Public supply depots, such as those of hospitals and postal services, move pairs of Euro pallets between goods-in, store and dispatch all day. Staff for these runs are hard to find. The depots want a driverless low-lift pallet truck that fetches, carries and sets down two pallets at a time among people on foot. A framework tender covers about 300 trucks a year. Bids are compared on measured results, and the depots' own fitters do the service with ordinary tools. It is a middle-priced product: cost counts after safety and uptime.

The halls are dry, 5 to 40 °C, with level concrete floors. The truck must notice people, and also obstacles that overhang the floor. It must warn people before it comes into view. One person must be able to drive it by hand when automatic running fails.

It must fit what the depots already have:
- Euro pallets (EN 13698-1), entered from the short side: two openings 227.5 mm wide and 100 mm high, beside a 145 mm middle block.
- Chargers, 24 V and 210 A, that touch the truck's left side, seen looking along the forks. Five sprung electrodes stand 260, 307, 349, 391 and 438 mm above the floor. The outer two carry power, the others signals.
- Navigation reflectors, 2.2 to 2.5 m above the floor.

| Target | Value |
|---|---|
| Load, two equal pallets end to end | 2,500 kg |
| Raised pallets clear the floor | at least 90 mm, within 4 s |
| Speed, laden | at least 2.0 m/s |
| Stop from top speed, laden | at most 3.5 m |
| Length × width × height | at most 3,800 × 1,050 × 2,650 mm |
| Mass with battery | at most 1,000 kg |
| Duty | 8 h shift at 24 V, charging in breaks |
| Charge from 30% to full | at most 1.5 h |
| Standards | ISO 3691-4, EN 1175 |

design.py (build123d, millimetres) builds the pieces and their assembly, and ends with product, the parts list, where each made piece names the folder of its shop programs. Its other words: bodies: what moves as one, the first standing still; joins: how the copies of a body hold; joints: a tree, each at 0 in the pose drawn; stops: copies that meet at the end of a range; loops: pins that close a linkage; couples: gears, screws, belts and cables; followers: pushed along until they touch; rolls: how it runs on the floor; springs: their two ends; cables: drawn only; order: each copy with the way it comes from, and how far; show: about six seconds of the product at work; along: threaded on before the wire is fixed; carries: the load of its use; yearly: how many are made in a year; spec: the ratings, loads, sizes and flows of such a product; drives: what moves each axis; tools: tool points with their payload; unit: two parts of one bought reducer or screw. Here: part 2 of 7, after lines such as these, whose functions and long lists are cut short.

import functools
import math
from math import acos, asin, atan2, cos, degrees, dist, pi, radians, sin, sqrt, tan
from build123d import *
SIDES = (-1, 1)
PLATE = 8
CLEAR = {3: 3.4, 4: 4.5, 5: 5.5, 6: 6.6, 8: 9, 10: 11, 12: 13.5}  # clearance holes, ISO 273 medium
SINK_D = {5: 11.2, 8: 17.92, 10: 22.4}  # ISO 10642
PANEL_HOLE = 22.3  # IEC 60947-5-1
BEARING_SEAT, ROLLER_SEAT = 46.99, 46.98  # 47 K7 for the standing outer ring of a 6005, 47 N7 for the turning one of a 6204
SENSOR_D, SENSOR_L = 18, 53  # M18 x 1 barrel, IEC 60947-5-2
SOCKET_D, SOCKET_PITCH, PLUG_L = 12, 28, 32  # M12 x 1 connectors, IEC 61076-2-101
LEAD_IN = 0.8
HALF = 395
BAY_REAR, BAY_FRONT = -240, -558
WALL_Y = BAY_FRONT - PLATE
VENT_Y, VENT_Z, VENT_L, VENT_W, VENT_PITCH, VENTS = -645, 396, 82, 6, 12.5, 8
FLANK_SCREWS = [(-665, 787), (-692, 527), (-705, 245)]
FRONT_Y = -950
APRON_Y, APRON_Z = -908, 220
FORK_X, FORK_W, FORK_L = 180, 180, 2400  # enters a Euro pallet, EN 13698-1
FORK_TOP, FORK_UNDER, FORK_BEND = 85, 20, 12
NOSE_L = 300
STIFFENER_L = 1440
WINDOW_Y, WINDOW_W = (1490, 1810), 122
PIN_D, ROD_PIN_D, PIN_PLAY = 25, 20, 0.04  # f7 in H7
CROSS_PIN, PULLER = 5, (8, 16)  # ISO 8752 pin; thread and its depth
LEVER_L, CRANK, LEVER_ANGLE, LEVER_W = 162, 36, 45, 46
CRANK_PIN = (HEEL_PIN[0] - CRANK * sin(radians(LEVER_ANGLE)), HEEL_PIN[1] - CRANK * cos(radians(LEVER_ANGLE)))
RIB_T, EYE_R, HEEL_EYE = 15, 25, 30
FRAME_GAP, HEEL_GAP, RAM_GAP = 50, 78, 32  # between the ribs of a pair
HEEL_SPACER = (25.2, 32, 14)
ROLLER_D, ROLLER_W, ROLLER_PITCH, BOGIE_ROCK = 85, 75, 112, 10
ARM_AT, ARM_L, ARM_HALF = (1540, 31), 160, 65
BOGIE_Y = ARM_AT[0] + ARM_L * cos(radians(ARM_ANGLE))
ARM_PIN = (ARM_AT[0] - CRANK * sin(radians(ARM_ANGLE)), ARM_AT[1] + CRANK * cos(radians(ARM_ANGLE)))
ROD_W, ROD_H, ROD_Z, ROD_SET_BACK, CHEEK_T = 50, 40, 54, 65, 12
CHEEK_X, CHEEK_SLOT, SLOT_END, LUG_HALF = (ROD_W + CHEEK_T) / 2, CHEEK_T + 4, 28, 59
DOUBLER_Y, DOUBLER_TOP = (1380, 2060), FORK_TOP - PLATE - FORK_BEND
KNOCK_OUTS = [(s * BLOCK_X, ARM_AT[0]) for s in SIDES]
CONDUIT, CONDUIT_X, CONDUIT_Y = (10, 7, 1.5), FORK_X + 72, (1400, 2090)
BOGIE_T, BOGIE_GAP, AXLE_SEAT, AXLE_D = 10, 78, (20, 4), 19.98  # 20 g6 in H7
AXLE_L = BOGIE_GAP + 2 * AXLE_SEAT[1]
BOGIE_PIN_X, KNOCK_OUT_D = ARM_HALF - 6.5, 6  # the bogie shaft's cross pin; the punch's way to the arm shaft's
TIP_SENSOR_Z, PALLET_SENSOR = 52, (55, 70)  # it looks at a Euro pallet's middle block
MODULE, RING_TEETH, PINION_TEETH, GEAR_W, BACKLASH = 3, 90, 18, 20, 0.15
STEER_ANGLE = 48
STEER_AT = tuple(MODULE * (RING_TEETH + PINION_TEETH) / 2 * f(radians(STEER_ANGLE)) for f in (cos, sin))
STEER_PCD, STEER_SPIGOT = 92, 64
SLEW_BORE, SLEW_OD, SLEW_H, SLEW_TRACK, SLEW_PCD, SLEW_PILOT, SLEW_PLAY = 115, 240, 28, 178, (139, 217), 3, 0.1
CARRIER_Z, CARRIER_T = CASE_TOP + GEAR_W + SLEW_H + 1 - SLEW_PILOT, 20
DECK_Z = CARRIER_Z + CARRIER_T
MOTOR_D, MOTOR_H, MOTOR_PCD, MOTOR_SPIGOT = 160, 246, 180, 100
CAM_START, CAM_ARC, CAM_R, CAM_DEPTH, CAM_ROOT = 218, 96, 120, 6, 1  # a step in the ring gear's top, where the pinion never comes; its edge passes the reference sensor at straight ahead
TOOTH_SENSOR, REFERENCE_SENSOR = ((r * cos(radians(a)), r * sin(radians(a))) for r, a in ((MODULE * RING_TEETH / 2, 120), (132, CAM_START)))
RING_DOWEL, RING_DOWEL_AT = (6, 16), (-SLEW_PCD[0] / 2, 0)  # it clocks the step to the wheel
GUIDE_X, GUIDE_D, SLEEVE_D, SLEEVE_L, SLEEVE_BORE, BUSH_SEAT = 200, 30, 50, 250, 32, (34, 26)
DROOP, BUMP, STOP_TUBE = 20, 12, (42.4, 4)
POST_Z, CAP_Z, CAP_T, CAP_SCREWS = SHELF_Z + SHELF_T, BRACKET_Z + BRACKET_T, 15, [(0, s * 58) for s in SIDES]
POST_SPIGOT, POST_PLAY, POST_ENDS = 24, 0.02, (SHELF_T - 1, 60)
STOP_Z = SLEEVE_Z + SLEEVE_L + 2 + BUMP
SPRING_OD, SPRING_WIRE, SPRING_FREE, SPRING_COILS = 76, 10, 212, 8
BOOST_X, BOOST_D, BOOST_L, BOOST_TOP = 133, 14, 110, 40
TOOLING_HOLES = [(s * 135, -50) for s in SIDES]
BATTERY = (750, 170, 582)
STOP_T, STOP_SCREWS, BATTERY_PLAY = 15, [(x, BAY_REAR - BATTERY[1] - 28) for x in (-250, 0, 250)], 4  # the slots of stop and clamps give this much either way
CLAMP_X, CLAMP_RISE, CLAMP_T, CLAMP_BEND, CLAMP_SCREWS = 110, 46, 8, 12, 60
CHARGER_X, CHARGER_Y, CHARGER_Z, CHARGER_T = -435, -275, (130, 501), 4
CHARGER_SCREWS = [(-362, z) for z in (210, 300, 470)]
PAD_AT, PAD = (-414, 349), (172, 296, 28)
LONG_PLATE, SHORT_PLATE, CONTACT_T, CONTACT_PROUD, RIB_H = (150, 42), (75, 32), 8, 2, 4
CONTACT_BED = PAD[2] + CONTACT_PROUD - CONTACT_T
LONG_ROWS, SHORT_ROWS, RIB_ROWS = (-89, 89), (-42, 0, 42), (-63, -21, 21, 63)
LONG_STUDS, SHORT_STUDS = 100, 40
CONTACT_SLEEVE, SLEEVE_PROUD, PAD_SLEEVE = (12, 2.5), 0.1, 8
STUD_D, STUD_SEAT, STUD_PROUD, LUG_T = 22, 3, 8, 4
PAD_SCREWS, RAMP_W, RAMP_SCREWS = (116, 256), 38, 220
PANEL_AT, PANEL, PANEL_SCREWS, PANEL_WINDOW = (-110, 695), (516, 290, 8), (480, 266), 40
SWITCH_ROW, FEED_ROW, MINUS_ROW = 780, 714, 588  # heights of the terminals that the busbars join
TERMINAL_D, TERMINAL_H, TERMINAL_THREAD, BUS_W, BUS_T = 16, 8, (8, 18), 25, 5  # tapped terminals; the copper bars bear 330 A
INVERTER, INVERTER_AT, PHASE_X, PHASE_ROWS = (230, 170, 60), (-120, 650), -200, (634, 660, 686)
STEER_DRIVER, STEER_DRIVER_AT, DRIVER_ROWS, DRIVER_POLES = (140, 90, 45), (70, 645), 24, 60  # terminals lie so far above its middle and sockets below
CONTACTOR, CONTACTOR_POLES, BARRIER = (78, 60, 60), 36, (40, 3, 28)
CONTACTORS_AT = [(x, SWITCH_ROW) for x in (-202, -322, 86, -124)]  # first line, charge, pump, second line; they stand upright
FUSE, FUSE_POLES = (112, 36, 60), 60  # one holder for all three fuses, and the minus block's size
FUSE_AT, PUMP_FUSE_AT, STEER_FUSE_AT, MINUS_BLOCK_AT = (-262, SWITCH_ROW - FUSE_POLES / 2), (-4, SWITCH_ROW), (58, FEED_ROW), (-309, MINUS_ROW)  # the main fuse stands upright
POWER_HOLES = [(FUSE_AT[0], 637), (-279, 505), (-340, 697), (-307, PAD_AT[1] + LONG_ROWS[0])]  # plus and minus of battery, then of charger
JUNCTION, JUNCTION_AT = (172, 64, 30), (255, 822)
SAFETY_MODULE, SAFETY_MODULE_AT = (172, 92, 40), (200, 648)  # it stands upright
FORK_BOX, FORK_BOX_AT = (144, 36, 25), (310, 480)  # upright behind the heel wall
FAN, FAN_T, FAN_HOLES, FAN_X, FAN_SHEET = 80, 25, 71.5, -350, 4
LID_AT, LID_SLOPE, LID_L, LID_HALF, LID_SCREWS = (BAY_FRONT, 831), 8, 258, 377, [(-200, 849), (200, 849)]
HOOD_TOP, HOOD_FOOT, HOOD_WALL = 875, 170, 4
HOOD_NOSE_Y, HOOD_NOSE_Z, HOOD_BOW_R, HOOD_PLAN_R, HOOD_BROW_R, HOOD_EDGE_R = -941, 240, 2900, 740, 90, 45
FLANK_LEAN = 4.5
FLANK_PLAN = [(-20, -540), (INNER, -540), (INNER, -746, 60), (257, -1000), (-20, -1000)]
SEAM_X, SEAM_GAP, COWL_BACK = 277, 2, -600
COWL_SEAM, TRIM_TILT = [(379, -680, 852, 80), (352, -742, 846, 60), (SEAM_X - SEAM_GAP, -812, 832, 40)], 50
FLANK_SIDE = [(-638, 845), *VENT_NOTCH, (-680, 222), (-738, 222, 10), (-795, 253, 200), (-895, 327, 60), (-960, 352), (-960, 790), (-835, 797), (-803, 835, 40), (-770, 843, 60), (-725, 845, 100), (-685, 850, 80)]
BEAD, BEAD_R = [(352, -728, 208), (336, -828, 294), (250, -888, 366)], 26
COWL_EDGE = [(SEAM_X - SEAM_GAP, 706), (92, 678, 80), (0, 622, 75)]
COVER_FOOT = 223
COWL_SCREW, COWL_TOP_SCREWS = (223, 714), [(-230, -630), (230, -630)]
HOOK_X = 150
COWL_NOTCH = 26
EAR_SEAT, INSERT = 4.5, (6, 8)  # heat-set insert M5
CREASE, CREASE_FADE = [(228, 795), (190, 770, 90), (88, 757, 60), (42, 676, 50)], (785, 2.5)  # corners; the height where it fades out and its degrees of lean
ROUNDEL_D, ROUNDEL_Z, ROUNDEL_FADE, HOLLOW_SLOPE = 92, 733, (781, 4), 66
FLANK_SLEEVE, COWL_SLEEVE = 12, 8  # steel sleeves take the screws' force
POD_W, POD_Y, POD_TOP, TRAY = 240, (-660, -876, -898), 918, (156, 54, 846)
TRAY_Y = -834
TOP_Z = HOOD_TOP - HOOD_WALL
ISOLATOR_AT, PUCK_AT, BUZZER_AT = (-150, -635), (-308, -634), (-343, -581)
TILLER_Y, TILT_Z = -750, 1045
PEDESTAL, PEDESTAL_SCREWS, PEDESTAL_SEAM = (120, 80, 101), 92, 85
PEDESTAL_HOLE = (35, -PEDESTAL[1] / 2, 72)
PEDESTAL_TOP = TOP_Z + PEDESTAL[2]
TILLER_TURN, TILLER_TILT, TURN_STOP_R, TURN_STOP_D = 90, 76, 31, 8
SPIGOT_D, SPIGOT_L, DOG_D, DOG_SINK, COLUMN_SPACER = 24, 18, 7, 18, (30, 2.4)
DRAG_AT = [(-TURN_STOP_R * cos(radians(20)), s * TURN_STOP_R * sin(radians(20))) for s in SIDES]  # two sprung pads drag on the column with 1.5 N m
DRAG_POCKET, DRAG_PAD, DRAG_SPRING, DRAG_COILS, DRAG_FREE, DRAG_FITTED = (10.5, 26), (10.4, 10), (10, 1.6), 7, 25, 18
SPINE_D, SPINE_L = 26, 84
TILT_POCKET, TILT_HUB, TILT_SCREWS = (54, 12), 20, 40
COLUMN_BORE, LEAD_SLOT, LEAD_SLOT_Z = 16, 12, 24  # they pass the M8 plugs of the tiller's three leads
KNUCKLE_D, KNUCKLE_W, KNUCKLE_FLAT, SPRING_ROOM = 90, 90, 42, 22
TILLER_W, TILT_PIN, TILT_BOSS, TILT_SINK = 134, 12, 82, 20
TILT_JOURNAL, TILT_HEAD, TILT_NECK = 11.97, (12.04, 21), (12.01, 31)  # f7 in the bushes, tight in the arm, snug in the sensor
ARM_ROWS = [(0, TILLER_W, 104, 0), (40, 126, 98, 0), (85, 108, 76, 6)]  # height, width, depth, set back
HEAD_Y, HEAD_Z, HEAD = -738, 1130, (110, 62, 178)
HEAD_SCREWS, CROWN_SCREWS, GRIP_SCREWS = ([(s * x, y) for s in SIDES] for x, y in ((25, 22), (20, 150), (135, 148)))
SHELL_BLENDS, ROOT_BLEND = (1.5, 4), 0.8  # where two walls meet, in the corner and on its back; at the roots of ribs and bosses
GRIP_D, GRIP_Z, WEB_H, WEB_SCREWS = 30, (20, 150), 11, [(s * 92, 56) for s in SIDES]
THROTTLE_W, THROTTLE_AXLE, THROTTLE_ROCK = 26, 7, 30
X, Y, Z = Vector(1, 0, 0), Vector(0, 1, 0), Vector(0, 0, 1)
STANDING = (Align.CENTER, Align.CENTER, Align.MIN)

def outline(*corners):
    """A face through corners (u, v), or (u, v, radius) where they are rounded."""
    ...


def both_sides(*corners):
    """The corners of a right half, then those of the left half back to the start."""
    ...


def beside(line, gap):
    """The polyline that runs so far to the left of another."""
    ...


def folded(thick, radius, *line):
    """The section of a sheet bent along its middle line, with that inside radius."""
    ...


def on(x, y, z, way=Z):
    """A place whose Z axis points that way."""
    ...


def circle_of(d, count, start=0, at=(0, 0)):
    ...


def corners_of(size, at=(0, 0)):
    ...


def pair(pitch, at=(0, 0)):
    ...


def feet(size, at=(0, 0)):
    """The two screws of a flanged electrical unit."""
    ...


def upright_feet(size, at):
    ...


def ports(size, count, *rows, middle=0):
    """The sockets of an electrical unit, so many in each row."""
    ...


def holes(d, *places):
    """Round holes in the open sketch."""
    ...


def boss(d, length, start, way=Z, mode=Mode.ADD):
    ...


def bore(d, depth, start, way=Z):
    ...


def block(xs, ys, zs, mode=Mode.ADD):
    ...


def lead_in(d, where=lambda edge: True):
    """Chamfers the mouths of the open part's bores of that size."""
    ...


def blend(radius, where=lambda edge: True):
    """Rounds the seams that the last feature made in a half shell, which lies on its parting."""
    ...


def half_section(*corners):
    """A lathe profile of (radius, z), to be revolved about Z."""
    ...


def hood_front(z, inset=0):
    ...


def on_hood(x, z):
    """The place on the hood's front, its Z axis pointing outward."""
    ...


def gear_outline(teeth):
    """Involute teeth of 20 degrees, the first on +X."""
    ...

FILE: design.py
def make_fork(drilled=True):
    wall, lobe = (FORK_W - PLATE) / 2, FORK_UNDER - 10
    with BuildPart() as part:
        with BuildSketch(Plane.XZ):
            add(folded(PLATE, FORK_BEND, *both_sides((wall, lobe), (wall, FORK_TOP - PLATE / 2))))
        extrude(amount=NOSE_L - FORK_L)
        with BuildSketch(Plane.YZ):  # the walls stay deeper round the wheel arm's shaft
            add(outline((0, lobe), (ARM_AT[0] - 40, lobe), (ARM_AT[0] - 120, FORK_UNDER), (0, FORK_UNDER)))
            add(outline((FORK_L, lobe), (ARM_AT[0] + 30, lobe), (BOGIE_Y - 85, FORK_UNDER + 6, 60), (BOGIE_Y + 80, FORK_UNDER + 6, 60), (BOGIE_Y + 120, FORK_UNDER), (FORK_L, FORK_UNDER)))
            with Locations(ARM_AT):
                Circle(PIN_D / 2)
        extrude(amount=FORK_W, both=True, mode=Mode.SUBTRACT)
        with BuildSketch(Plane.XY.offset(FORK_TOP)):
            add(outline(*both_sides(*((WINDOW_W / 2, y, 15) for y in WINDOW_Y))))
        extrude(amount=-PLATE, mode=Mode.SUBTRACT)
        for x, y in KNOCK_OUTS if drilled else ():  # a punch drives the shaft's cross pin out through these
            bore(KNOCK_OUT_D, FORK_TOP - DOUBLER_TOP, (x, y, FORK_TOP), -Z)
    return part.part


def make_fork_stiffener():
    web = HEEL_GAP / 2 + 4.5
    with BuildPart() as part:
        with BuildSketch(Plane.XZ):
            add(folded(5, 8, (web, FORK_TOP - PLATE), (web, FORK_UNDER + 2.5), (FORK_W / 2 - PLATE, FORK_UNDER + 2.5)))
        extrude(amount=STIFFENER_L / 2, both=True)
    return part.part


def nose_body(inset):
    with BuildPart() as body:
        with BuildSketch(Plane.XY.offset(FORK_UNDER)):
            add(outline(*both_sides((FORK_W / 2 + 3 - inset, -40), (72 - inset, NOSE_L - inset, 50 - inset))))
        extrude(amount=FORK_TOP - FORK_UNDER - inset, taper=1.5)
        fillet(edges().group_by(Axis.Z)[-1].filter_by(lambda e: e.center().Y > 0), FORK_BEND + PLATE - inset)
    return body.part


def make_fork_nose(tapped=True):
    """A steel casting, open below; its rim rises toward the tip to ride over a pallet's edge."""
    with BuildPart() as part:
        add(nose_body(0))
        add(nose_body(PLATE), mode=Mode.SUBTRACT)
        with BuildSketch(Plane.YZ):
            add(outline((0, FORK_UNDER), (NOSE_L + 5, FORK_UNDER + 10), (NOSE_L + 5, FORK_TOP + 5), (1.5, FORK_TOP + 5)))
        extrude(amount=FORK_W, both=True, mode=Mode.INTERSECT)
        if tapped:
            bore(SENSOR_D, 20, (0, NOSE_L, TIP_SENSOR_Z), -Y)
    return part.part


def make_pivot_block():
    """Carries the wheel arm's shaft, and doubles the fork's wall from the stiffener to beyond the window."""
    (rear, tip), lobe, under = DOUBLER_Y, FORK_UNDER - 10, FORK_UNDER + 6
    with BuildPart() as part:
        with BuildSketch(Plane.YZ):
            add(outline((rear, under), (ARM_AT[0] - 60, under, 20), (ARM_AT[0] - 38, lobe, 10), (ARM_AT[0] + 30, lobe, 10), (BOGIE_Y - 85, under, 60), (BOGIE_Y + 180, under, 60),
                        (tip, DOUBLER_TOP - 15), (tip, DOUBLER_TOP), (rear, DOUBLER_TOP)))
            holes(PIN_D, ARM_AT)
        extrude(amount=RIB_T / 2, both=True)
        bore(CROSS_PIN, DOUBLER_TOP - lobe, (0, ARM_AT[0], lobe))
    return part.part


def make_lead_conduit():
    """An open channel that takes a tip sensor's lead past wheel arm and rollers; the lead is laid in sideways, through the slot under the fork's top."""
    width, height, wall = CONDUIT
    with BuildPart() as part:
        with BuildSketch():
            add(outline(*both_sides((width / 2, 0), (width / 2, height), (width / 2 - wall, height), (width / 2 - wall, wall))))
        extrude(amount=CONDUIT_Y[1] - CONDUIT_Y[0])
    return part.part


def link_casting(eyes, stock=0):
    """The body of a lever round its eyes, from corners (x, y, radius), drafted from the middle, with a hollow in each side."""
    with BuildPart() as body:
        with BuildSketch():
            add(outline(*eyes))
        extrude(amount=LEVER_W / 2 + stock, both=True, taper=1.5)
        for s in SIDES:
            with BuildSketch(Plane((LEVER_L / 2, 0, s * 10), x_dir=X, z_dir=s * Z)):
                SlotOverall(LEVER_L - 70, 20)
            extrude(amount=LEVER_W / 2, taper=-10, mode=Mode.SUBTRACT)
        fillet(edges().filter_by(lambda e: abs(abs(e.center().Z) - 10) < 0.01 and abs((e @ 0).Z - (e @ 1).Z) < 0.01), 4)
    return body.part


LEVER_EYES = [(-25, 25, 24), (-25, -25, 24), (LEVER_L - 58, -25, 40), (LEVER_L - 16, -CRANK - 24, 22), (LEVER_L + 24, -CRANK - 24, 23), (LEVER_L + 25, 25, 23)]
LINK_EYES = [(-23, 23, 22), (-23, -23, 22), (LEVER_L + 23, -23, 22), (LEVER_L + 23, 23, 22)]


def bored_link(eyes, *cranks):
    with BuildPart() as part:
        add(link_casting(eyes))
        with Locations((0, 0), (LEVER_L, 0), *cranks):
            Hole((PIN_D + 3) / 2)
        lead_in(PIN_D + 3)
    return part.part


def make_lift_lever():
    return bored_link(LEVER_EYES, (LEVER_L, -CRANK))


def make_upper_link():
    return bored_link(LINK_EYES)


def make_heel_spacer():
    """Lies between a bush's flange and its heel rib, so that levers and links guide the forks sideways."""
    return make_ring(*HEEL_SPACER)


def make_push_rod():
    with BuildPart() as part:
        Box(ROD_W, round(ARM_PIN[0] - CRANK_PIN[0]) - 2 * ROD_SET_BACK, ROD_H)
    return part.part


def make_heel_cheek():
    """One side of the push rod's forked end at the lever; it dips under the heel pin."""
    with BuildPart() as part:
        with BuildSketch(Plane.YZ):
            add(outline((-21, -26, 16), (130, -26), (130, 14), (48, 14), (34, 8, 8), (19, 8, 3), (8, 19, 16), (-21, 19, 16)))
            holes(PIN_D, (0, 0))
        extrude(amount=CHEEK_T / 2, both=True)
        bore(CROSS_PIN, 45, (0, 0, -26))
    return part.part


def make_tip_cheek():
    """One side of the push rod's forked end at the wheel arm; it arches over the arm's shaft."""
    with BuildPart() as part:
        with BuildSketch(Plane.YZ):
            add(outline((17, -17, 13), (17, 17, 13), (-22, 17, 20), (-48, 7, 20), (-130, 7), (-130, -33), (-52, -33, 8), (-37, -9, 10), (-19, -9, 8), (-9, -17, 8)))
            holes(ROD_PIN_D, (0, 0))
        extrude(amount=CHEEK_T / 2, both=True)
        bore(CROSS_PIN, 34, (0, 0, -17))
    return part.part


def arm_casting():
    """A hub and two cheeks, parted in the plane of shaft and bogie; the outer faces carry machining stock."""
    rough = ARM_HALF + 2.5
    with BuildPart() as body:
        with BuildSketch():
            add(outline(*both_sides((rough, -30), (rough, ARM_L + 30), (52, ARM_L + 30), (52, 58, 6))))
        extrude(amount=60, both=True, taper=1.2)
        with BuildSketch(Plane.YZ):
            add(outline((-22, 0), (-21, -21, 19), (ARM_L + 22, -23, 21), (ARM_L + 23, 0), (ARM_L + 22, 23, 21), (45, 28, 20), (14, CRANK + 17.5, 18), (-19, CRANK + 17.5, 18)))
        extrude(amount=rough + 1, both=True, mode=Mode.INTERSECT)
        with BuildSketch(Plane.XZ):  # the lugs narrow to pass the window in the fork
            for s in SIDES:
                add(outline((s * (LUG_HALF - 1), 60), (s * LUG_HALF, 21, 3), (s * 75, 19), (s * 75, 60)))
        extrude(amount=ARM_L + 40, both=True, mode=Mode.SUBTRACT)
    return body.part


def make_wheel_arm():
    with BuildPart() as part:
        add(arm_casting())
        Box(2 * ARM_HALF, 3 * ARM_L, ARM_L, mode=Mode.INTERSECT)
        for d, y, z in ((PIN_D + 3, 0, 0), (ROD_PIN_D + 3, 0, CRANK), (ROD_PIN_D, ARM_L, 0)):
            bore(d, 2 * ARM_HALF, (-ARM_HALF, y, z), X)
        for d in (PIN_D + 3, ROD_PIN_D):
            lead_in(d)
        for s in SIDES:
            with Locations(on(s * LUG_HALF, 0, CRANK, s * X)):
                CounterSinkHole((ROD_PIN_D + 3) / 2, (ROD_PIN_D + 7) / 2, 5, counter_sink_angle=90)
            block([s * CHEEK_X + k * CHEEK_SLOT / 2 for k in SIDES], (-30, SLOT_END), (-30, 60), Mode.SUBTRACT)  # a lug stands on either side of each of the rod's cheeks
        bore(CROSS_PIN, 50, (BOGIE_PIN_X, ARM_L, -25))
    return part.part


def puller_thread(z):
    """In a pin's end: a handle screwed in here sets the pin's depth and turn for its cross pin, and draws it out again."""
    d, depth = PULLER
    revolve(half_section((0, z), (d / 2, z), (d / 2, z + depth), (3.4, z + depth), (3.4, z + depth + 5), (0, z + depth + 6.2)), Axis.Z, mode=Mode.SUBTRACT)


def make_pin(d, length, cross):
    """Hardened through to 45 HRC and ground; its cross hole lies so far from the middle."""
    with BuildPart() as part:
        Cylinder((d - PIN_PLAY) / 2, length)
        chamfer(edges().filter_by(GeomType.CIRCLE), 1)
        bore(CROSS_PIN, d, (0, -d / 2, cross), Y)
        puller_thread(-length / 2)
    return part.part


def make_frame_pin():
    return make_pin(PIN_D, FRAME_GAP + 2 * RIB_T + 6, (FRAME_GAP + RIB_T) / 2)


def make_heel_pin():
    return make_pin(PIN_D, HEEL_GAP + 2 * RIB_T + 6, (HEEL_GAP + RIB_T) / 2)


def make_crank_pin():
    return make_pin(PIN_D, ROD_W + 2 * CHEEK_T, CHEEK_X)


def make_arm_pin():
    return make_pin(ROD_PIN_D, 2 * LUG_HALF - 2, CHEEK_X)


def make_arm_shaft():
    return make_pin(PIN_D, FORK_W, FORK_W / 2 - PLATE - RIB_T / 2)


def make_bogie_shaft():
    """It runs between the two rollers, and lies in both cheeks of the wheel arm."""
    return make_pin(ROD_PIN_D, 2 * ARM_HALF, BOGIE_PIN_X)


def make_bogie_plate():
    with BuildPart() as part:
        with BuildSketch():
            SlotCenterToCenter(ROLLER_PITCH, 46)
            holes(ROD_PIN_D + 3, (0, 0))
        extrude(amount=-BOGIE_T)
        with Locations(*pair(ROLLER_PITCH)):
            CounterSinkHole(CLEAR[8] / 2, SINK_D[8] / 2, counter_sink_angle=90)
        for x, y in pair(ROLLER_PITCH):  # the axles' ends bear in these seats
            bore(*AXLE_SEAT, (x, y, -BOGIE_T))
    return part.part


def make_roller_axle():
    with BuildPart() as part:
        Cylinder(AXLE_D / 2, AXLE_L)  # the inner rings of two 6204 bearings slide on it
        chamfer(edges().filter_by(GeomType.CIRCLE), 0.5)
        Hole(3.4)
        for s in SIDES:
            bore(8, 22, (0, 0, s * AXLE_L / 2), -s * Z)
    return part.part


def make_drive_carrier():
    """The register for the slewing ring is cut in one set-up with both motors' seats."""
    wing = GUIDE_X + 40
    with BuildPart() as part:
        with BuildSketch():
            add(outline((-wing, -45, 20), (-110, -130, 40), (110, -130, 40), (wing, -45, 20), (wing, 45, 20), (160, 176, 30), (60, 176, 30), (-120, 128, 40), (-wing, 45, 20)))
            holes(MOTOR_SPIGOT, (0, 0))
            holes(STEER_SPIGOT, STEER_AT)
            holes(SLEEVE_D + 0.2, *pair(2 * GUIDE_X))
            holes(CLEAR[8], *circle_of(SLEW_PCD[1], 6, STEER_ANGLE - 30))
            holes(8, *circle_of(MOTOR_PCD, 4), *TOOLING_HOLES)
            holes(6, *circle_of(STEER_PCD, 4, 0, STEER_AT))
            holes(SENSOR_D, TOOTH_SENSOR, REFERENCE_SENSOR)
        extrude(amount=CARRIER_T)
        bore(SLEW_OD + SLEW_PLAY, SLEW_PILOT, (0, 0, 0))
    return part.part


def make_guide_sleeve():
    with BuildPart() as part:
        Cylinder(SLEEVE_D / 2, SLEEVE_L, align=STANDING)
        Hole(SLEEVE_BORE / 2)
        bore(*BUSH_SEAT, (0, 0, 0))
        bore(*BUSH_SEAT, (0, 0, SLEEVE_L), -Z)
        chamfer([e for k in (0, -1) for e in faces().sort_by(Axis.Z)[k].edges()], LEAD_IN)
    return part.part


def make_guide_post():
    """Hardened and ground, with a spigot at each end: one is screwed into the shelf's reamed hole, the other centres the spring cap."""
    r, spigot, shoulder = (GUIDE_D - PIN_PLAY) / 2, (POST_SPIGOT - POST_PLAY) / 2, CAP_Z - POST_Z - 0.5
    foot, top = -POST_ENDS[0], shoulder + POST_ENDS[1]
    with BuildPart() as part:
        revolve(half_section((0, foot), (spigot - 1, foot), (spigot, foot + 1), (spigot, 0), (r - 1, 0), (r, 1), (r, shoulder - 1), (r - 1, shoulder), (spigot, shoulder),
                             (spigot, top - 1), (spigot - 1, top), (0, top)), Axis.Z)
        bore(10.2, 36, (0, 0, foot))
        bore(12, 30, (0, 0, foot))
    return part.part


def make_spring_cap():
    """Its two long screws draw it down the post and load the spring, or let it off. It floats on them until they are tight, so the post is not strained."""
    nose = BOOST_X - GUIDE_X
    with BuildPart() as part:
        with BuildSketch():
            add(outline((46, -76, 30), (46, 76, 30), (-30, 76, 20), (nose - 22, 20, 12), (nose - 22, -20, 12), (-30, -76, 20)))
            holes(POST_SPIGOT, (0, 0))
            holes(CLEAR[12], *CAP_SCREWS)
            holes(23, (nose, 0))
        extrude(amount=CAP_T / 2, both=True)
    return part.part


@functools.cache
def make_ring(bore_d, d, length):
    with BuildPart() as part:
        Cylinder(d / 2, length, align=STANDING)
        Hole(bore_d / 2)
    return part.part


def make_stop_tube():
    return make_ring(STOP_TUBE[0] - 2 * STOP_TUBE[1], STOP_TUBE[0], CAP_Z - STOP_Z)


def make_drive_spring():  # the coils are drawn as their envelope
    return make_ring(SPRING_OD - 2 * SPRING_WIRE, SPRING_OD, CAP_Z - DECK_Z)


def cam_step():
    """The plan of the step that tells left lock from right; it runs out beyond the teeth."""
    with BuildSketch() as plan:
        with BuildLine():
            inner, outer = [CenterArc((0, 0), CAM_R, CAM_START, CAM_ARC), CenterArc((0, 0), CAM_R + 28, CAM_START, CAM_ARC)]
            for end in (0, 1):
                Line(inner @ end, outer @ end)
        make_face()
        fillet(plan.vertices(), 9)
    return plan.face()


def make_ring_gear():
    with BuildPart() as part:
        with BuildSketch():
            add(gear_outline(RING_TEETH))
            holes(SLEW_BORE, (0, 0))
            holes(CLEAR[8], *circle_of(SLEW_PCD[0], 6, 30))
            holes(CLEAR[6], RING_DOWEL_AT)
        extrude(amount=GEAR_W)
        with BuildPart(mode=Mode.SUBTRACT) as step:
            with BuildSketch(Plane.XY.offset(GEAR_W)):
                add(cam_step())
            extrude(amount=-CAM_DEPTH)
            fillet(step.edges().group_by(Axis.Z)[0], CAM_ROOT)
    return part.part


def make_steering_pinion():
    with BuildPart() as part:
        with BuildSketch():
            add(gear_outline(PINION_TEETH))
            holes(20, (0, 0))
            with Locations((6.4, 0)):
                Rectangle(12.8, 6, mode=Mode.SUBTRACT)  # DIN 6885 keyway
        extrude(amount=GEAR_W + 4)
    return part.part


# ---------------------------------------------------------------- battery bay and electrics
def make_battery_clamp():
    """Pressed down on the battery and screwed to the rear bulkhead; its flared hook takes the far edge."""
    mid = CLAMP_T / 2
    with BuildPart() as part:
        with BuildSketch(Plane.YZ):
            add(folded(CLAMP_T, CLAMP_BEND, (-mid, CLAMP_RISE + 20), (-mid, mid), (-BATTERY[1] - mid, mid), (-BATTERY[1] - mid - BATTERY_PLAY, -42)))
        extrude(amount=50, both=True)
        with BuildSketch(Plane.XZ), Locations(*pair(CLAMP_SCREWS, (0, CLAMP_RISE))):
            SlotCenterToCenter(2 * BATTERY_PLAY, CLEAR[8], rotation=90)
        extrude(amount=CLAMP_T, mode=Mode.SUBTRACT)
    return part.part


def make_battery_lid():
    """The origin lies where its middle plane meets the front bulkhead."""
    slope = Plane((0, 0, 0), x_dir=X, z_dir=(0, sin(radians(LID_SLOPE)), cos(radians(LID_SLOPE))))
    with BuildPart() as part:
        with BuildSketch(Plane(slope.y_dir * 12, x_dir=X, z_dir=-slope.y_dir)):
            add(folded(2, 6, *both_sides((LID_HALF - 1, -50), (LID_HALF - 1, 0))))
        extrude(amount=12 - LID_L)
        with BuildSketch(Plane((0, 0, 0), x_dir=slope.y_dir, z_dir=X)):
            add(outline((0, -48), (200, -24), (LID_L, -15), (LID_L, -60), (0, -60)))
        extrude(amount=LID_HALF, both=True, mode=Mode.SUBTRACT)
        with BuildSketch(Plane.YZ):
            add(folded(2, 2, (1, 30), (1, -tan(radians(LID_SLOPE))), (20, -20 * tan(radians(LID_SLOPE)))))
        extrude(amount=LID_HALF - 20, both=True)
        for x, z in LID_SCREWS:
            bore(CLEAR[6], 2, (x, 0, z - LID_AT[1]), Y)
    return part.part


def make_charger_carrier():
    web, front = CHARGER_X + CHARGER_T / 2, BAY_FRONT + CHARGER_T / 2
    with BuildPart() as part:
        with BuildSketch(Plane.XY.offset(CHARGER_Z[0])):
            add(folded(CHARGER_T, 4, (-HALF, CHARGER_Y), (web, CHARGER_Y), (web, front), (-345, front)))
        extrude(amount=CHARGER_Z[1] - CHARGER_Z[0])
        with BuildSketch(Plane.YZ.offset(CHARGER_X)):
            with Locations(PAD_AT):
                RectangleRounded(130, 215, 10)  # way for the leads
            with Locations(*corners_of(PAD_SCREWS, PAD_AT)):
                Circle(CLEAR[6] / 2)
            with Locations(*((PAD_AT[0] - PAD[0] / 2 - 10, PAD_AT[1] + s * RAMP_SCREWS / 2) for s in SIDES)):
                Circle(CLEAR[5] / 2)
        extrude(amount=CHARGER_T, mode=Mode.SUBTRACT)
        for x, z in CHARGER_SCREWS:
            bore(CLEAR[8], CHARGER_T, (x, BAY_FRONT, z), Y)
    return part.part


def make_charger_cap():
    with BuildPart() as part:
        with BuildSketch():
            add(outline((0, 0), (CHARGER_X + HALF, 0, 8), (CHARGER_X + HALF, CHARGER_Y + 2 - BAY_FRONT, 8), (0, CHARGER_Y + 2 - BAY_FRONT)))
        extrude(amount=CHARGER_T)
    return part.part


def contact_beds():
    return [Pos(0, v) * RectangleRounded(size[0] + 0.4, size[1] + 0.4, 6.2).face() for size, rows in ((LONG_PLATE, LONG_ROWS), (SHORT_PLATE, SHORT_ROWS)) for v in rows]


def make_contact_pad():
    """The electrodes slide on its face, from the ramp to the plates that are let into it."""
    beds = contact_beds()
    with BuildPart() as part:
        Box(*PAD, align=STANDING)
        with Locations(*((0, v, PAD[2]) for v in RIB_ROWS)):
            Box(PAD[0], 4, RIB_H, align=STANDING)
        with BuildSketch(Plane.XY.offset(CONTACT_BED)):
            add(beds)
        extrude(amount=CONTACT_T, mode=Mode.SUBTRACT)
        for d, places in PAD_HOLES:
            with Locations(*places):
                Hole(d / 2)
    return part.part


def make_contact_sleeve():
    """Faced a little longer than the pad's floor is thick, so that the plate's screw clamps metal only."""
    return make_ring(CONTACT_SLEEVE[0] - 2 * CONTACT_SLEEVE[1], CONTACT_SLEEVE[0], CONTACT_BED + SLEEVE_PROUD)


def make_contact(size, studs):
    """All of it that stands above the pad is bevelled at 30 degrees."""
    with BuildPart() as part:
        with BuildSketch():
            RectangleRounded(*size, 6)
        extrude(amount=CONTACT_T - CONTACT_PROUD)
        extrude(faces().sort_by(Axis.Z)[-1], CONTACT_PROUD, taper=60)
        with Locations(*pair(studs)):
            Hole(3)
    return part.part


def make_power_contact():
    with BuildPart() as part:
        add(make_contact(LONG_PLATE, LONG_STUDS))
        bore(STUD_D + 0.1, STUD_SEAT, (0, 0, 0))
    return part.part


def make_pilot_contact():
    return make_contact(SHORT_PLATE, SHORT_STUDS)


def make_power_stud():
    """Silver-soldered into a power contact. It stands clear of the pad's back, so no plastic lies in the charging current's joint."""
    with BuildPart() as part:
        Cylinder(STUD_D / 2, STUD_PROUD + CONTACT_BED + STUD_SEAT, align=STANDING)
        chamfer(edges().filter_by(GeomType.CIRCLE), 0.5)
        bore(8.5, 26, (0, 0, 0))
        bore(10, 21, (0, 0, 0))
    return part.part


RAMP_SECTION, RAMP_SLOT = [(0, 0), (RAMP_W, 0), (RAMP_W, 9), (4, PAD[2]), (0, PAD[2])], 8


def make_contact_ramp():
    """Leads the charger's sprung electrodes up onto the pad; slots part their tracks."""
    with BuildPart() as part:
        with BuildSketch():
            add(outline(*RAMP_SECTION))
        extrude(amount=PAD[1] / 2, both=True)
        for v in RIB_ROWS:
            block((0, RAMP_W), (PAD[2] - RAMP_SLOT, PAD[2]), (v - 2, v + 2), Mode.SUBTRACT)
        for s in SIDES:
            bore(4.2, 17, (10, 0, s * RAMP_SCREWS / 2), Y)
            bore(5, 14, (10, 0, s * RAMP_SCREWS / 2), Y)
    return part.part


PANEL_FEET = [*(p for item in ((INVERTER, INVERTER_AT), (STEER_DRIVER, STEER_DRIVER_AT), *((FUSE, at) for at in (PUMP_FUSE_AT, STEER_FUSE_AT, MINUS_BLOCK_AT))) for p in feet(*item)),
              *(p for item in ((FUSE, FUSE_AT), *((CONTACTOR, at) for at in CONTACTORS_AT)) for p in upright_feet(*item))]
BOX_FEET = [*feet(JUNCTION, JUNCTION_AT), *upright_feet(SAFETY_MODULE, SAFETY_MODULE_AT)]
INVERTER_PORTS, DRIVER_PORTS, FORK_PORTS = ports(INVERTER, 6, FEED_ROW - INVERTER_AT[1], middle=-16), ports(STEER_DRIVER, 3, -DRIVER_ROWS, middle=-14), ports(FORK_BOX, 4, 0)
JUNCTION_PORTS, SAFETY_PORTS = ports(JUNCTION, 5, -SOCKET_PITCH / 2, SOCKET_PITCH / 2), [*ports(SAFETY_MODULE, 4, -SOCKET_PITCH, SOCKET_PITCH), *ports(SAFETY_MODULE, 5, 0)]
SLIM_PORTS = [JUNCTION_PORTS[-2], *SAFETY_PORTS[-2:]]  # the tiller's
LINE_1, CHARGE, PUMP, LINE_2 = (pair(CONTACTOR_POLES, at) for at in CONTACTORS_AT)
FUSE_PINS, PUMP_FUSE_PINS, STEER_FUSE_PINS = [(FUSE_AT[0], FUSE_AT[1] + s * FUSE_POLES / 2) for s in SIDES], pair(FUSE_POLES, PUMP_FUSE_AT), pair(FUSE_POLES, STEER_FUSE_AT)
MINUS_POSTS, CONTACTOR_POSTS, DRIVER_POSTS = [*pair(FUSE_POLES), (0, 0)], [(0, s * CONTACTOR_POLES / 2) for s in SIDES], pair(DRIVER_POLES, (0, DRIVER_ROWS))
CHARGER_RETURN, BATTERY_RETURN, PUMP_RETURN = ((MINUS_BLOCK_AT[0] + x, MINUS_ROW) for x, _ in MINUS_POSTS)
B_MINUS, B_PLUS, PHASES = (PHASE_X, MINUS_ROW), (PUMP_FUSE_PINS[0][0], FEED_ROW), [(PHASE_X, z) for z in PHASE_ROWS]
INVERTER_POSTS = [(x - INVERTER_AT[0], z - INVERTER_AT[1]) for x, z in (B_MINUS, B_PLUS, *PHASES)]
SUPPLY_BUS, FEED_BUS = [CHARGE[1], FUSE_PINS[1], LINE_1[0]], [LINE_2[1], PUMP_FUSE_PINS[0], B_PLUS, STEER_FUSE_PINS[0]]
BUS_LINKS = [(LINE_1[1], LINE_2[0]), (PUMP_FUSE_PINS[1], PUMP[0])]


def make_electrical_panel():
    with BuildPart() as part:
        with BuildSketch():
            with Locations(PANEL_AT):
                RectangleRounded(*PANEL[:2], 8)
            holes(CLEAR[8], *corners_of(PANEL_SCREWS, PANEL_AT))
            holes(5, *PANEL_FEET)
            holes(PANEL_WINDOW, *POWER_HOLES[::2])
        extrude(amount=PANEL[2])
    return part.part


def busbar(corners, *between):
    """A flat bar with a hole at each of its corners, and at the places between them."""
    first, last = (tuple(Vector(a) + (Vector(a) - Vector(b)).normalized() * BUS_W / 2)[:2] for a, b in (corners[:2], corners[:-3:-1]))
    with BuildPart() as part:
        with BuildSketch():
            add(outline(*((*p, 3) for s in SIDES for p in beside([first, *corners[1:-1], last], s * BUS_W / 2)[::s])))
            holes(CLEAR[8], *corners, *between)
        extrude(amount=BUS_T)
    return part.part


def make_supply_busbar():
    return busbar(SUPPLY_BUS[::2], SUPPLY_BUS[1])


def make_link_busbar():
    return busbar([(0, 0), (dist(*BUS_LINKS[0]), 0)])


def make_feed_busbar():
    return busbar(FEED_BUS)


def make_minus_busbar():
    return busbar([CHARGER_RETURN, B_MINUS], PUMP_RETURN, BATTERY_RETURN)

def make_fan_bracket():
    reach, mid = VENT_Y - WALL_Y, FAN_SHEET / 2
    with BuildPart() as part:
        with BuildSketch():
            add(folded(FAN_SHEET, FAN_SHEET, (45, -mid), (mid, -mid), (mid, reach - 46)))
        extrude(amount=46, both=True)
        bore(FAN - 4, FAN_SHEET, (0, reach, 0), X)
        for y, z in corners_of((FAN_HOLES, FAN_HOLES), (reach, 0)):
            bore(4, FAN_SHEET, (0, y, z), X)
        for s in SIDES:
            bore(CLEAR[6], FAN_SHEET, (30, 0, s * 25), -Y)
    return part.part


# ---------------------------------------------------------------- covers
@functools.cache
def hood(inset):
    """The hood as one solid, so far inside its skin: a bowed front, slanted flanks and a flat top."""
    front = [(hood_front(z, inset), z) for z in (HOOD_FOOT, 520, HOOD_TOP - inset)]
    with BuildPart() as part:
        with BuildSketch(Plane.YZ):
            with BuildLine():
                ThreePointArc(*front)
                Polyline(front[2], (-400, front[2][1]), (-400, HOOD_FOOT), front[0])
            make_face()
            fillet(vertices().sort_by_distance((*front[2], 0))[0], HOOD_BROW_R - inset)
        revolve(axis=Axis((0, HOOD_NOSE_Y + HOOD_PLAN_R, 0), (0, 0, 1)), revolution_arc=60)
        with BuildSketch(Plane.XY.offset(100)):
            add(outline(*FLANK_PLAN))
            if inset:
                offset(amount=-inset, kind=Kind.INTERSECTION)
        extrude(amount=900, dir=(0, sin(radians(FLANK_LEAN)), cos(radians(FLANK_LEAN))), mode=Mode.INTERSECT)
        sides = [f for f in faces() if f.normal_at().X > 0.8 and f.center().X > 300]
        fillet([e for e in edges() if sum(e in f.edges() for f in sides) == 1 and e.center().Z > 300 and e.center().Y < -560], HOOD_EDGE_R - inset)
        mirror(about=Plane.YZ)
    return part.part


@functools.cache
def flank_body(inset):
    """The hood's right corner with the bead that flares out over the bumper."""
    with BuildPart() as body:
        with BuildLine():
            path = ThreePointArc(*BEAD)
        axis, half = Axis(path.edge().arc_center, path.edge().normal()), (path % 0).get_angle(path % 0.5)
        with BuildSketch(Plane(path @ 0.5, x_dir=(path % 0.5).cross(Z), z_dir=path % 0.5)) as section:
            SlotCenterPoint((0, 55), (0, 0), 2 * (BEAD_R - inset))
        revolve(section.sketch.rotate(axis, -half), axis, 2 * half)
        add(hood(inset))
    return body.part


def crease_edge(inset):
    plane = Plane(on_hood(0, ROUNDEL_Z).position, X, (-Y).rotate(Axis.X, HOLLOW_SLOPE))
    with BuildPart() as body:
        with BuildSketch(plane):
            add(outline(*both_sides((CREASE[0][0], 80), *((x, plane.to_local_coords(on_hood(x, z).position).Y, *r) for x, z, *r in CREASE))))
            if inset:
                offset(amount=inset, kind=Kind.INTERSECTION)
        extrude(amount=150, both=True)
    return body.part


def roundel_edge(inset):
    slope = radians(HOLLOW_SLOPE)
    with BuildPart() as body:
        with Locations(on_hood(0, ROUNDEL_Z)), Locations((0, 0, -inset / sin(slope))):
            Cone(ROUNDEL_D / 2 - 15 * tan(slope), ROUNDEL_D / 2 + 15 * tan(slope), 30)
    return body.part


def cowl_hollow(edge, top, tilt, inset):
    """A field sunk into the cowl's front. It fades out at its top, and its edge slopes, so that the sheet follows it."""
    with BuildPart() as body:
        add(edge)
        split(bisect_by=Plane.XY.offset(top + 3), keep=Keep.BOTTOM)
        add(hood(inset).rotate(Axis((0, hood_front(top), top), X), tilt), mode=Mode.SUBTRACT)
    return body.part


@functools.cache
def cowl_body(inset):
    """The hood with the pod that rises round the tiller, the tray in it, and the crease below."""
    _, back, cheek, nose, *_ = beside(both_sides((0, POD_Y[0]), (POD_W / 2, POD_Y[0]), (POD_W / 2, POD_Y[1]), (0, POD_Y[2])), -inset)
    with BuildPart() as body:
        with BuildSketch(Plane.XY.offset(700)):
            add(outline(*both_sides((*back, 50 - inset), (*cheek, 45 - inset), (0, nose[1], 300 - inset))))
        extrude(amount=POD_TOP - 690, taper=3)
        with BuildSketch(Plane.YZ):
            rear, crest, brow, lip = beside([(-640, 870), (-715, POD_TOP), (-800, POD_TOP), (-918, 840)], inset)
            add(outline(rear, (*crest, 40 - inset), (*brow, 80 - inset), lip, (lip[0], 690), (rear[0], 690)))
        extrude(amount=POD_W, both=True, mode=Mode.INTERSECT)
        top = [f for f in faces() if f.normal_at().Z > 0.5]
        fillet([e for e in edges() if sum(e in f.edges() for f in top) == 1], 10 - inset)
        add(hood(inset))
        fillet(edges(Select.NEW), 6 + inset)
        with BuildSketch(Plane.XY.offset(TRAY[2] - inset)):
            with Locations((0, TRAY_Y)):
                RectangleRounded(TRAY[0] + 2 * inset, TRAY[1] + 2 * inset, 24 + inset)
        extrude(amount=80, taper=-3, mode=Mode.SUBTRACT)
        fillet(edges(Select.NEW), 7 - inset)
        fillet(faces().filter_by(Plane.XY).sort_by_distance((0, TRAY_Y, TRAY[2]))[0].edges(), 5 + inset)
        add(cowl_hollow(crease_edge(inset), *CREASE_FADE, inset), mode=Mode.SUBTRACT)
        add(cowl_hollow(roundel_edge(inset), *ROUNDEL_FADE, inset), mode=Mode.SUBTRACT)
    return body.part


def askew(x, y, z, *radius):
    """A corner as it lies on the plane that the cowl is trimmed from."""
    return x, TRIM_PLANE.to_local_coords(Vector(x, y, z)).Y, *radius


POD_SCREW = Location((0, -885.7, 840), (87, 0, 0))
COVER_SCREWS = [on_hood(s * COWL_SCREW[0], COWL_SCREW[1]) for s in SIDES]
TRIM_PLANE = Plane.XY.rotated((TRIM_TILT, 0, 0))
COVER_FRONT = both_sides((249, COVER_FOOT, 6), (SEAM_X - SEAM_GAP, 400, 200), *((x, z - SEAM_GAP, *r) for x, z, *r in COWL_EDGE))
COWL_RIM = both_sides((COWL_SEAM[0][0], 330), *(askew(*corner) for corner in COWL_SEAM),
                      *(askew(*on_hood(x, z + 3).position, *r) for x, z, *r in (COWL_EDGE[0], (184, 692, 900), (*COWL_EDGE[1][:2], 100), (*COWL_EDGE[2][:2], 90))))


def cowl_rim():
    """The cowl's edge, notched round the front cover's two screws."""
    with BuildSketch() as rim:
        add(outline(*COWL_RIM))
        for at in COVER_SCREWS:
            with Locations(askew(*at.position)), Locations((0, -16)):
                RectangleRounded(COWL_NOTCH, 58, 12, mode=Mode.SUBTRACT)
    return rim.face()


def flank(side):
    with BuildPart() as part:
        add(flank_body(0))
        add(flank_body(HOOD_WALL), mode=Mode.SUBTRACT)
        with BuildSketch(Plane.YZ.offset(SEAM_X)):
            add(outline(*FLANK_SIDE))
            holes(FLANK_SLEEVE + 0.2, *FLANK_SCREWS)
        extrude(amount=HALF - SEAM_X, mode=Mode.INTERSECT)
        if side < 0:
            mirror(about=Plane.YZ, mode=Mode.REPLACE)
    return part.part


def make_left_flank():
    return flank(-1)


def make_right_flank():
    return flank(1)


def make_front_cover():
    with BuildPart() as part:
        add(hood(0))
        add(hood(HOOD_WALL), mode=Mode.SUBTRACT)
        with BuildSketch(Plane.XZ.offset(700)):
            add(outline(*COVER_FRONT))
        extrude(amount=300, mode=Mode.INTERSECT)
    return part.part


def make_cowl():  # the pod is formed in one with it
    with BuildPart() as part:
        add(cowl_body(0))
        add(cowl_body(HOOD_WALL), mode=Mode.SUBTRACT)
        with BuildSketch(TRIM_PLANE):
            add(cowl_rim())
        extrude(amount=1300, mode=Mode.INTERSECT)
        split(bisect_by=TRIM_PLANE.offset(970))
        split(bisect_by=Plane.XZ.offset(-COWL_BACK))
        with BuildSketch(Plane.XY.offset(TOP_Z - 1)):
            with Locations((0, TILLER_Y)):
                RectangleRounded(PEDESTAL[0] + 4, PEDESTAL[1] + 4, 14)
            for d, places in ((50, [ISOLATOR_AT]), (PANEL_HOLE, [PUCK_AT]), (COWL_SLEEVE + 0.5, COWL_TOP_SCREWS)):
                with Locations(*places):
                    Circle(d / 2)
        extrude(amount=60, mode=Mode.SUBTRACT)
        with Locations(POD_SCREW):
            Cylinder(CLEAR[5] / 2, 3 * HOOD_WALL, mode=Mode.SUBTRACT)
    return part.part


def inside_hood():
    """The hood's hollow, as seen from a front cover screw's place on the skin."""
    return on_hood(100, COWL_SCREW[1]).inverse() * hood(HOOD_WALL)


def make_cover_tab():
    """Glued inside the front cover. Its ear stands in the cowl's notch and is screwed from in front, so the cover tilts out by itself."""
    with BuildPart() as part:
        block((-16, 16), (-65, -25), (-14, 0))
        block((-9, 9), (-25, -8), (-14, 0))
        add(inside_hood(), mode=Mode.INTERSECT)
        with BuildSketch(Plane.XY.offset(-EAR_SEAT)):
            add(outline(*both_sides((9, -14), (9, 9, 8))))
            holes(CLEAR[5], (0, 0))
        extrude(amount=EAR_SEAT - 1)
    return part.part


def make_cowl_bridge():
    """Glued inside the cowl across a notch; its insert takes the front cover's screw."""
    with BuildPart() as part:
        block((-34, 34), (-7, 28), (-16, 0))
        add(inside_hood(), mode=Mode.INTERSECT)
        block((-12, 12), (-7, 11), (-EAR_SEAT, 0), Mode.SUBTRACT)
        bore(*INSERT, (0, 0, -EAR_SEAT), -Z)
        Hole(CLEAR[5] / 2)
    return part.part


def cover_hook(side):
    """Glued inside the front cover; its flared slot drops over the apron's edge and tilts on it."""
    with BuildPart() as part:
        with BuildSketch(Plane.YZ.offset(side * HOOK_X)):
            add(outline((FRONT_Y, 265), (FRONT_Y, COVER_FOOT + 2), (APRON_Y - 11, COVER_FOOT + 2), (APRON_Y - 10, 206), (APRON_Y - 5, 206), (APRON_Y - 2.2, APRON_Z),
                        (APRON_Y + 2.2, APRON_Z), (APRON_Y + 2.2, 210), (APRON_Y + 3.5, 206), (APRON_Y + 8, 206), (APRON_Y + 8, 232), (APRON_Y - 8, 265)))
        extrude(amount=15, both=True)
        add(hood(HOOD_WALL), mode=Mode.INTERSECT)
    return part.part


def make_left_cover_hook():
    return cover_hook(-1)


def make_right_cover_hook():
    return cover_hook(1)


# ---------------------------------------------------------------- tiller
def make_pedestal():
    with BuildPart() as part:
        with BuildSketch():
            RectangleRounded(*PEDESTAL[:2], 12)
        extrude(amount=PEDESTAL_SEAM)
        with BuildSketch():
            RectangleRounded(PEDESTAL[0] - 2, PEDESTAL[1] - 2, 11)
        extrude(amount=PEDESTAL[2])
        Hole(20.5)
        chamfer(faces().sort_by(Axis.Z)[-1].outer_wire().edges(), 3)
        bore(BEARING_SEAT, 12, (0, 0, 0))  # seats of two 6005 bearings
        bore(BEARING_SEAT, 12, (0, 0, PEDESTAL[2]), -Z)
        with BuildSketch(Plane.XY.offset(PEDESTAL[2])):  # the stop pin's track
            SlotArc(Edge.make_circle(TURN_STOP_R, start_angle=1 - TILLER_TURN, end_angle=TILLER_TURN - 1), TURN_STOP_D + 1)
        extrude(amount=-7, mode=Mode.SUBTRACT)
        revolve(on(*PEDESTAL_HOLE, Y) * half_section((0, 0), (4, 0), (4, 8), (0, 10.4)), Axis(PEDESTAL_HOLE, Y), mode=Mode.SUBTRACT)
        for x, y in DRAG_AT:
            bore(*DRAG_POCKET, (x, y, PEDESTAL[2]), -Z)
        for x, y in pair(PEDESTAL_SCREWS):
            bore(6.8, 26, (x, y, 0))
            bore(8, 20, (x, y, 0))
    return part.part


def make_drag_pad():
    with BuildPart() as part:
        boss(*DRAG_PAD, (0, 0, 0))
        chamfer(edges().sort_by(Axis.Z)[-1], 0.5)
    return part.part


def make_drag_spring():  # the coils are drawn as their envelope
    return make_ring(DRAG_SPRING[0] - 2 * DRAG_SPRING[1], DRAG_SPRING[0], DRAG_FITTED)


def make_tiller_column():
    """The origin is the shoulder that rests on the upper bearing; a dog screw keys the knuckle to the spigot, so the tiller lifts off for service."""
    spigot = (SPIGOT_D - PIN_PLAY) / 2
    neck, groove, foot = TILT_Z - KNUCKLE_FLAT - PEDESTAL_TOP, -PEDESTAL[2], -PEDESTAL[2] - 30
    with BuildPart() as part:
        revolve(half_section((COLUMN_BORE / 2, foot), (11.5, foot), (12.5, foot + 1), (12.5, groove - 1.3), (11.95, groove - 1.3), (11.95, groove), (12.5, groove), (12.5, 0), (15.5, 0), (15.5, 2),
                             (37, 2), (37, 8), (35, 10), (26, 10), (22, 14), (22, neck), (spigot, neck), (spigot, neck + SPIGOT_L - 1), (spigot - 1, neck + SPIGOT_L), (COLUMN_BORE / 2, neck + SPIGOT_L)), Axis.Z)
        bore(TURN_STOP_D, 8, (TURN_STOP_R, 0, 2))
        bore(DOG_D, SPIGOT_D / 2, (0, 0, neck + SPIGOT_L / 2), Y)
    return part.part


def make_column_spacer():
    return make_ring(COLUMN_SPACER[0] - 2 * COLUMN_SPACER[1], COLUMN_SPACER[0], PEDESTAL[2] - 24)


def make_knuckle():
    half = KNUCKLE_W / 2
    with BuildPart() as part:
        boss(KNUCKLE_D, KNUCKLE_W, (-half, 0, 0), X)
        chamfer(edges().filter_by(GeomType.CIRCLE), 1)
        bore(TILT_PIN + 2, KNUCKLE_W, (-half, 0, 0), X)
        bore(58, SPRING_ROOM, (half, 0, 0), -X)  # room for the return spring
        bore(5.5, 12, (half - SPRING_ROOM, 23, 0), -X)
        bore(*TILT_POCKET, (-half, 0, 0), X)  # room for the angle sensor and its screws
        for y, z in pair(TILT_SCREWS):
            bore(3.3, 12, (TILT_POCKET[1] - half, y, z), X)
            bore(4, 9, (TILT_POCKET[1] - half, y, z), X)
        block((-half, half), (-half, half), (-half - 1, -KNUCKLE_FLAT), Mode.SUBTRACT)
        bore(SPIGOT_D, KNUCKLE_D, (0, 0, -half))
        bore(10, half, (0, 0, SPIGOT_L / 2 - KNUCKLE_FLAT), Y)
        bore(12, DOG_SINK, (0, half, SPIGOT_L / 2 - KNUCKLE_FLAT), -Y)
        block((half - 9, half + 1), (-half - 1, half + 1), (6, half + 1), Mode.SUBTRACT)  # the spring's leg swings here
        with BuildSketch(Plane.XY.offset(LEAD_SLOT_Z)):  # the head's leads swing in one slot, and the angle sensor's is laid in the other
            for middle in ((0, -25), (-25, 0)):
                SlotCenterPoint(middle, (0, 0), LEAD_SLOT)
        extrude(amount=half, mode=Mode.SUBTRACT)
        bore(8, 16, (-25, half, -4), -Y)
    return part.part


TONGUE_HOLES = [(x, HEAD_Y - TILLER_Y - HEAD[1] / 2, HEAD_Z - TILT_Z + y) for x, y in HEAD_SCREWS]


def make_tiller_arm(bored=True):
    """An aluminium casting that straddles the knuckle; the origin is on the tilt pin."""
    top, gap = ARM_ROWS[-1][0], KNUCKLE_W + 3
    with BuildPart() as part:
        for z, width, depth, back in ARM_ROWS:
            with BuildSketch(Plane((0, back, z))):
                RectangleRounded(width, depth, 16)
        loft()
        with BuildSketch():
            RectangleRounded(*ARM_ROWS[0][1:3], 16)
            split(bisect_by=Plane.XZ)
        revolve(axis=Axis.X, revolution_arc=180)
        boss(TILT_BOSS, TILLER_W + 2, (-TILLER_W / 2 - 1, 0, 0), X)
        with BuildSketch(Plane.XZ.offset(TILLER_Y - HEAD_Y + HEAD[1] / 2)):  # the tongue in front of the head
            add(outline(*both_sides((42, top - 4), (42, top + 28, 12), (0, top + 38, 90))))
        extrude(amount=12)
        for z, width, depth, back in ((0, gap, 84, 0), (top - 8, gap - 3, 62, 6)):
            with BuildSketch(Plane((0, back, z))):
                RectangleRounded(width - 1, depth, 6)
        loft(mode=Mode.SUBTRACT)
        bore(KNUCKLE_D + 3, gap, (-gap / 2, 0, 0), X)
        block((-gap / 2, gap / 2), (-60, 60), (-60, 0), Mode.SUBTRACT)
        block((-gap / 2, gap / 2), (-60, 0), (0, 12), Mode.SUBTRACT)
        boss(SPINE_D, SPINE_L, (0, HEAD_Y - TILLER_Y, top))  # a hollow spine takes the hands' force inside the head
        bore(SPINE_D - 10, SPINE_L + 20, (0, HEAD_Y - TILLER_Y, top - 20))
        if bored:
            with Locations(*(on(s * (TILLER_W / 2 + 1), 0, 0, s * X) for s in SIDES)):
                CounterSinkHole(TILT_PIN / 2, TILT_SINK / 2, TILLER_W / 2, counter_sink_angle=90)
            for at in TONGUE_HOLES:
                bore(4.2, 10, at, -Y)
                bore(5, 8.5, at, -Y)
    return part.part


def make_tilt_pin():
    """Its journal slips through both bushes; then its head is pressed into the arm, and its neck grips the angle sensor's hub."""
    half, journal = TILLER_W / 2 - 1, TILT_JOURNAL / 2
    (head, head_end), (neck, neck_end) = ((d / 2, length - half) for d, length in (TILT_HEAD, TILT_NECK))
    with BuildPart() as part:
        revolve(half_section((0, -half), (head - 1, -half), (head, 1 - half), (head, head_end), (neck, head_end), (neck, neck_end), (journal, neck_end),
                             (journal, half - 1), (journal - 1, half), (0, half)), Axis.Z)
    return part.part


@functools.cache
def head_skin(inset):
    """Half of the tiller's head with both grips, so far inside its skin; it lies on the parting, with Y up the tiller."""
    root, low, high = HEAD[0] / 2, *GRIP_Z
    start = root + THROTTLE_W + inset
    valley, ridge = SHELL_BLENDS[::-1] if inset else SHELL_BLENDS
    with BuildPart() as body:
        with BuildLine():
            FilletPolyline((start, high), (110, high), (196, high - 6), (196, 62), (95, low), (root - 20, low), radius=38)
        with BuildSketch(Plane.YZ.offset(start)):
            with Locations((high, 0)):
                Circle(GRIP_D / 2 - inset)
            split(bisect_by=Plane.ZX)
        sweep()
        with BuildSketch(Plane.XZ.offset(-high)):  # draft on the grip's end
            add(outline((start - 1, 0), (start, 0), (start + 0.5, GRIP_D / 2 + 1), (start - 1, GRIP_D / 2 + 1)))
        extrude(amount=GRIP_D, both=True, mode=Mode.SUBTRACT)
        blend(ridge)
        with BuildPart():  # the web that shields the fingers
            with BuildSketch():
                add(outline((root - 15, low + 1), (85, low + 4), (186, 64 - inset), (115, 66 - inset, 60 + inset), (root - 15, 110 - inset)))
            extrude(amount=WEB_H - inset, taper=5)
            fillet([e for e in edges().group_by(Axis.Z)[-1] if e.center().X > root and e.center().Y > low + GRIP_D], ridge)
        blend(valley, lambda e: e.center().X > root)
        mirror(about=Plane.YZ)
        with BuildPart():
            with BuildSketch(Pos(0, HEAD[2] / 2)):
                RectangleRounded(HEAD[0] - 2 * inset, HEAD[2] - 2 * inset, 14 - inset)
            extrude(amount=HEAD[1] / 2 - inset, taper=1.5)
            fillet(edges().group_by(Axis.Z)[-1], 12 - inset)
        blend(valley)
    return body.part


def cone(d, start, end, at, flare, mode=Mode.ADD):
    """A boss or well that widens upward by that many degrees a side."""
    with Locations((*at, start)):
        Cone(d / 2, d / 2 + (end - start) * tan(radians(flare)), end - start, align=STANDING, mode=mode)
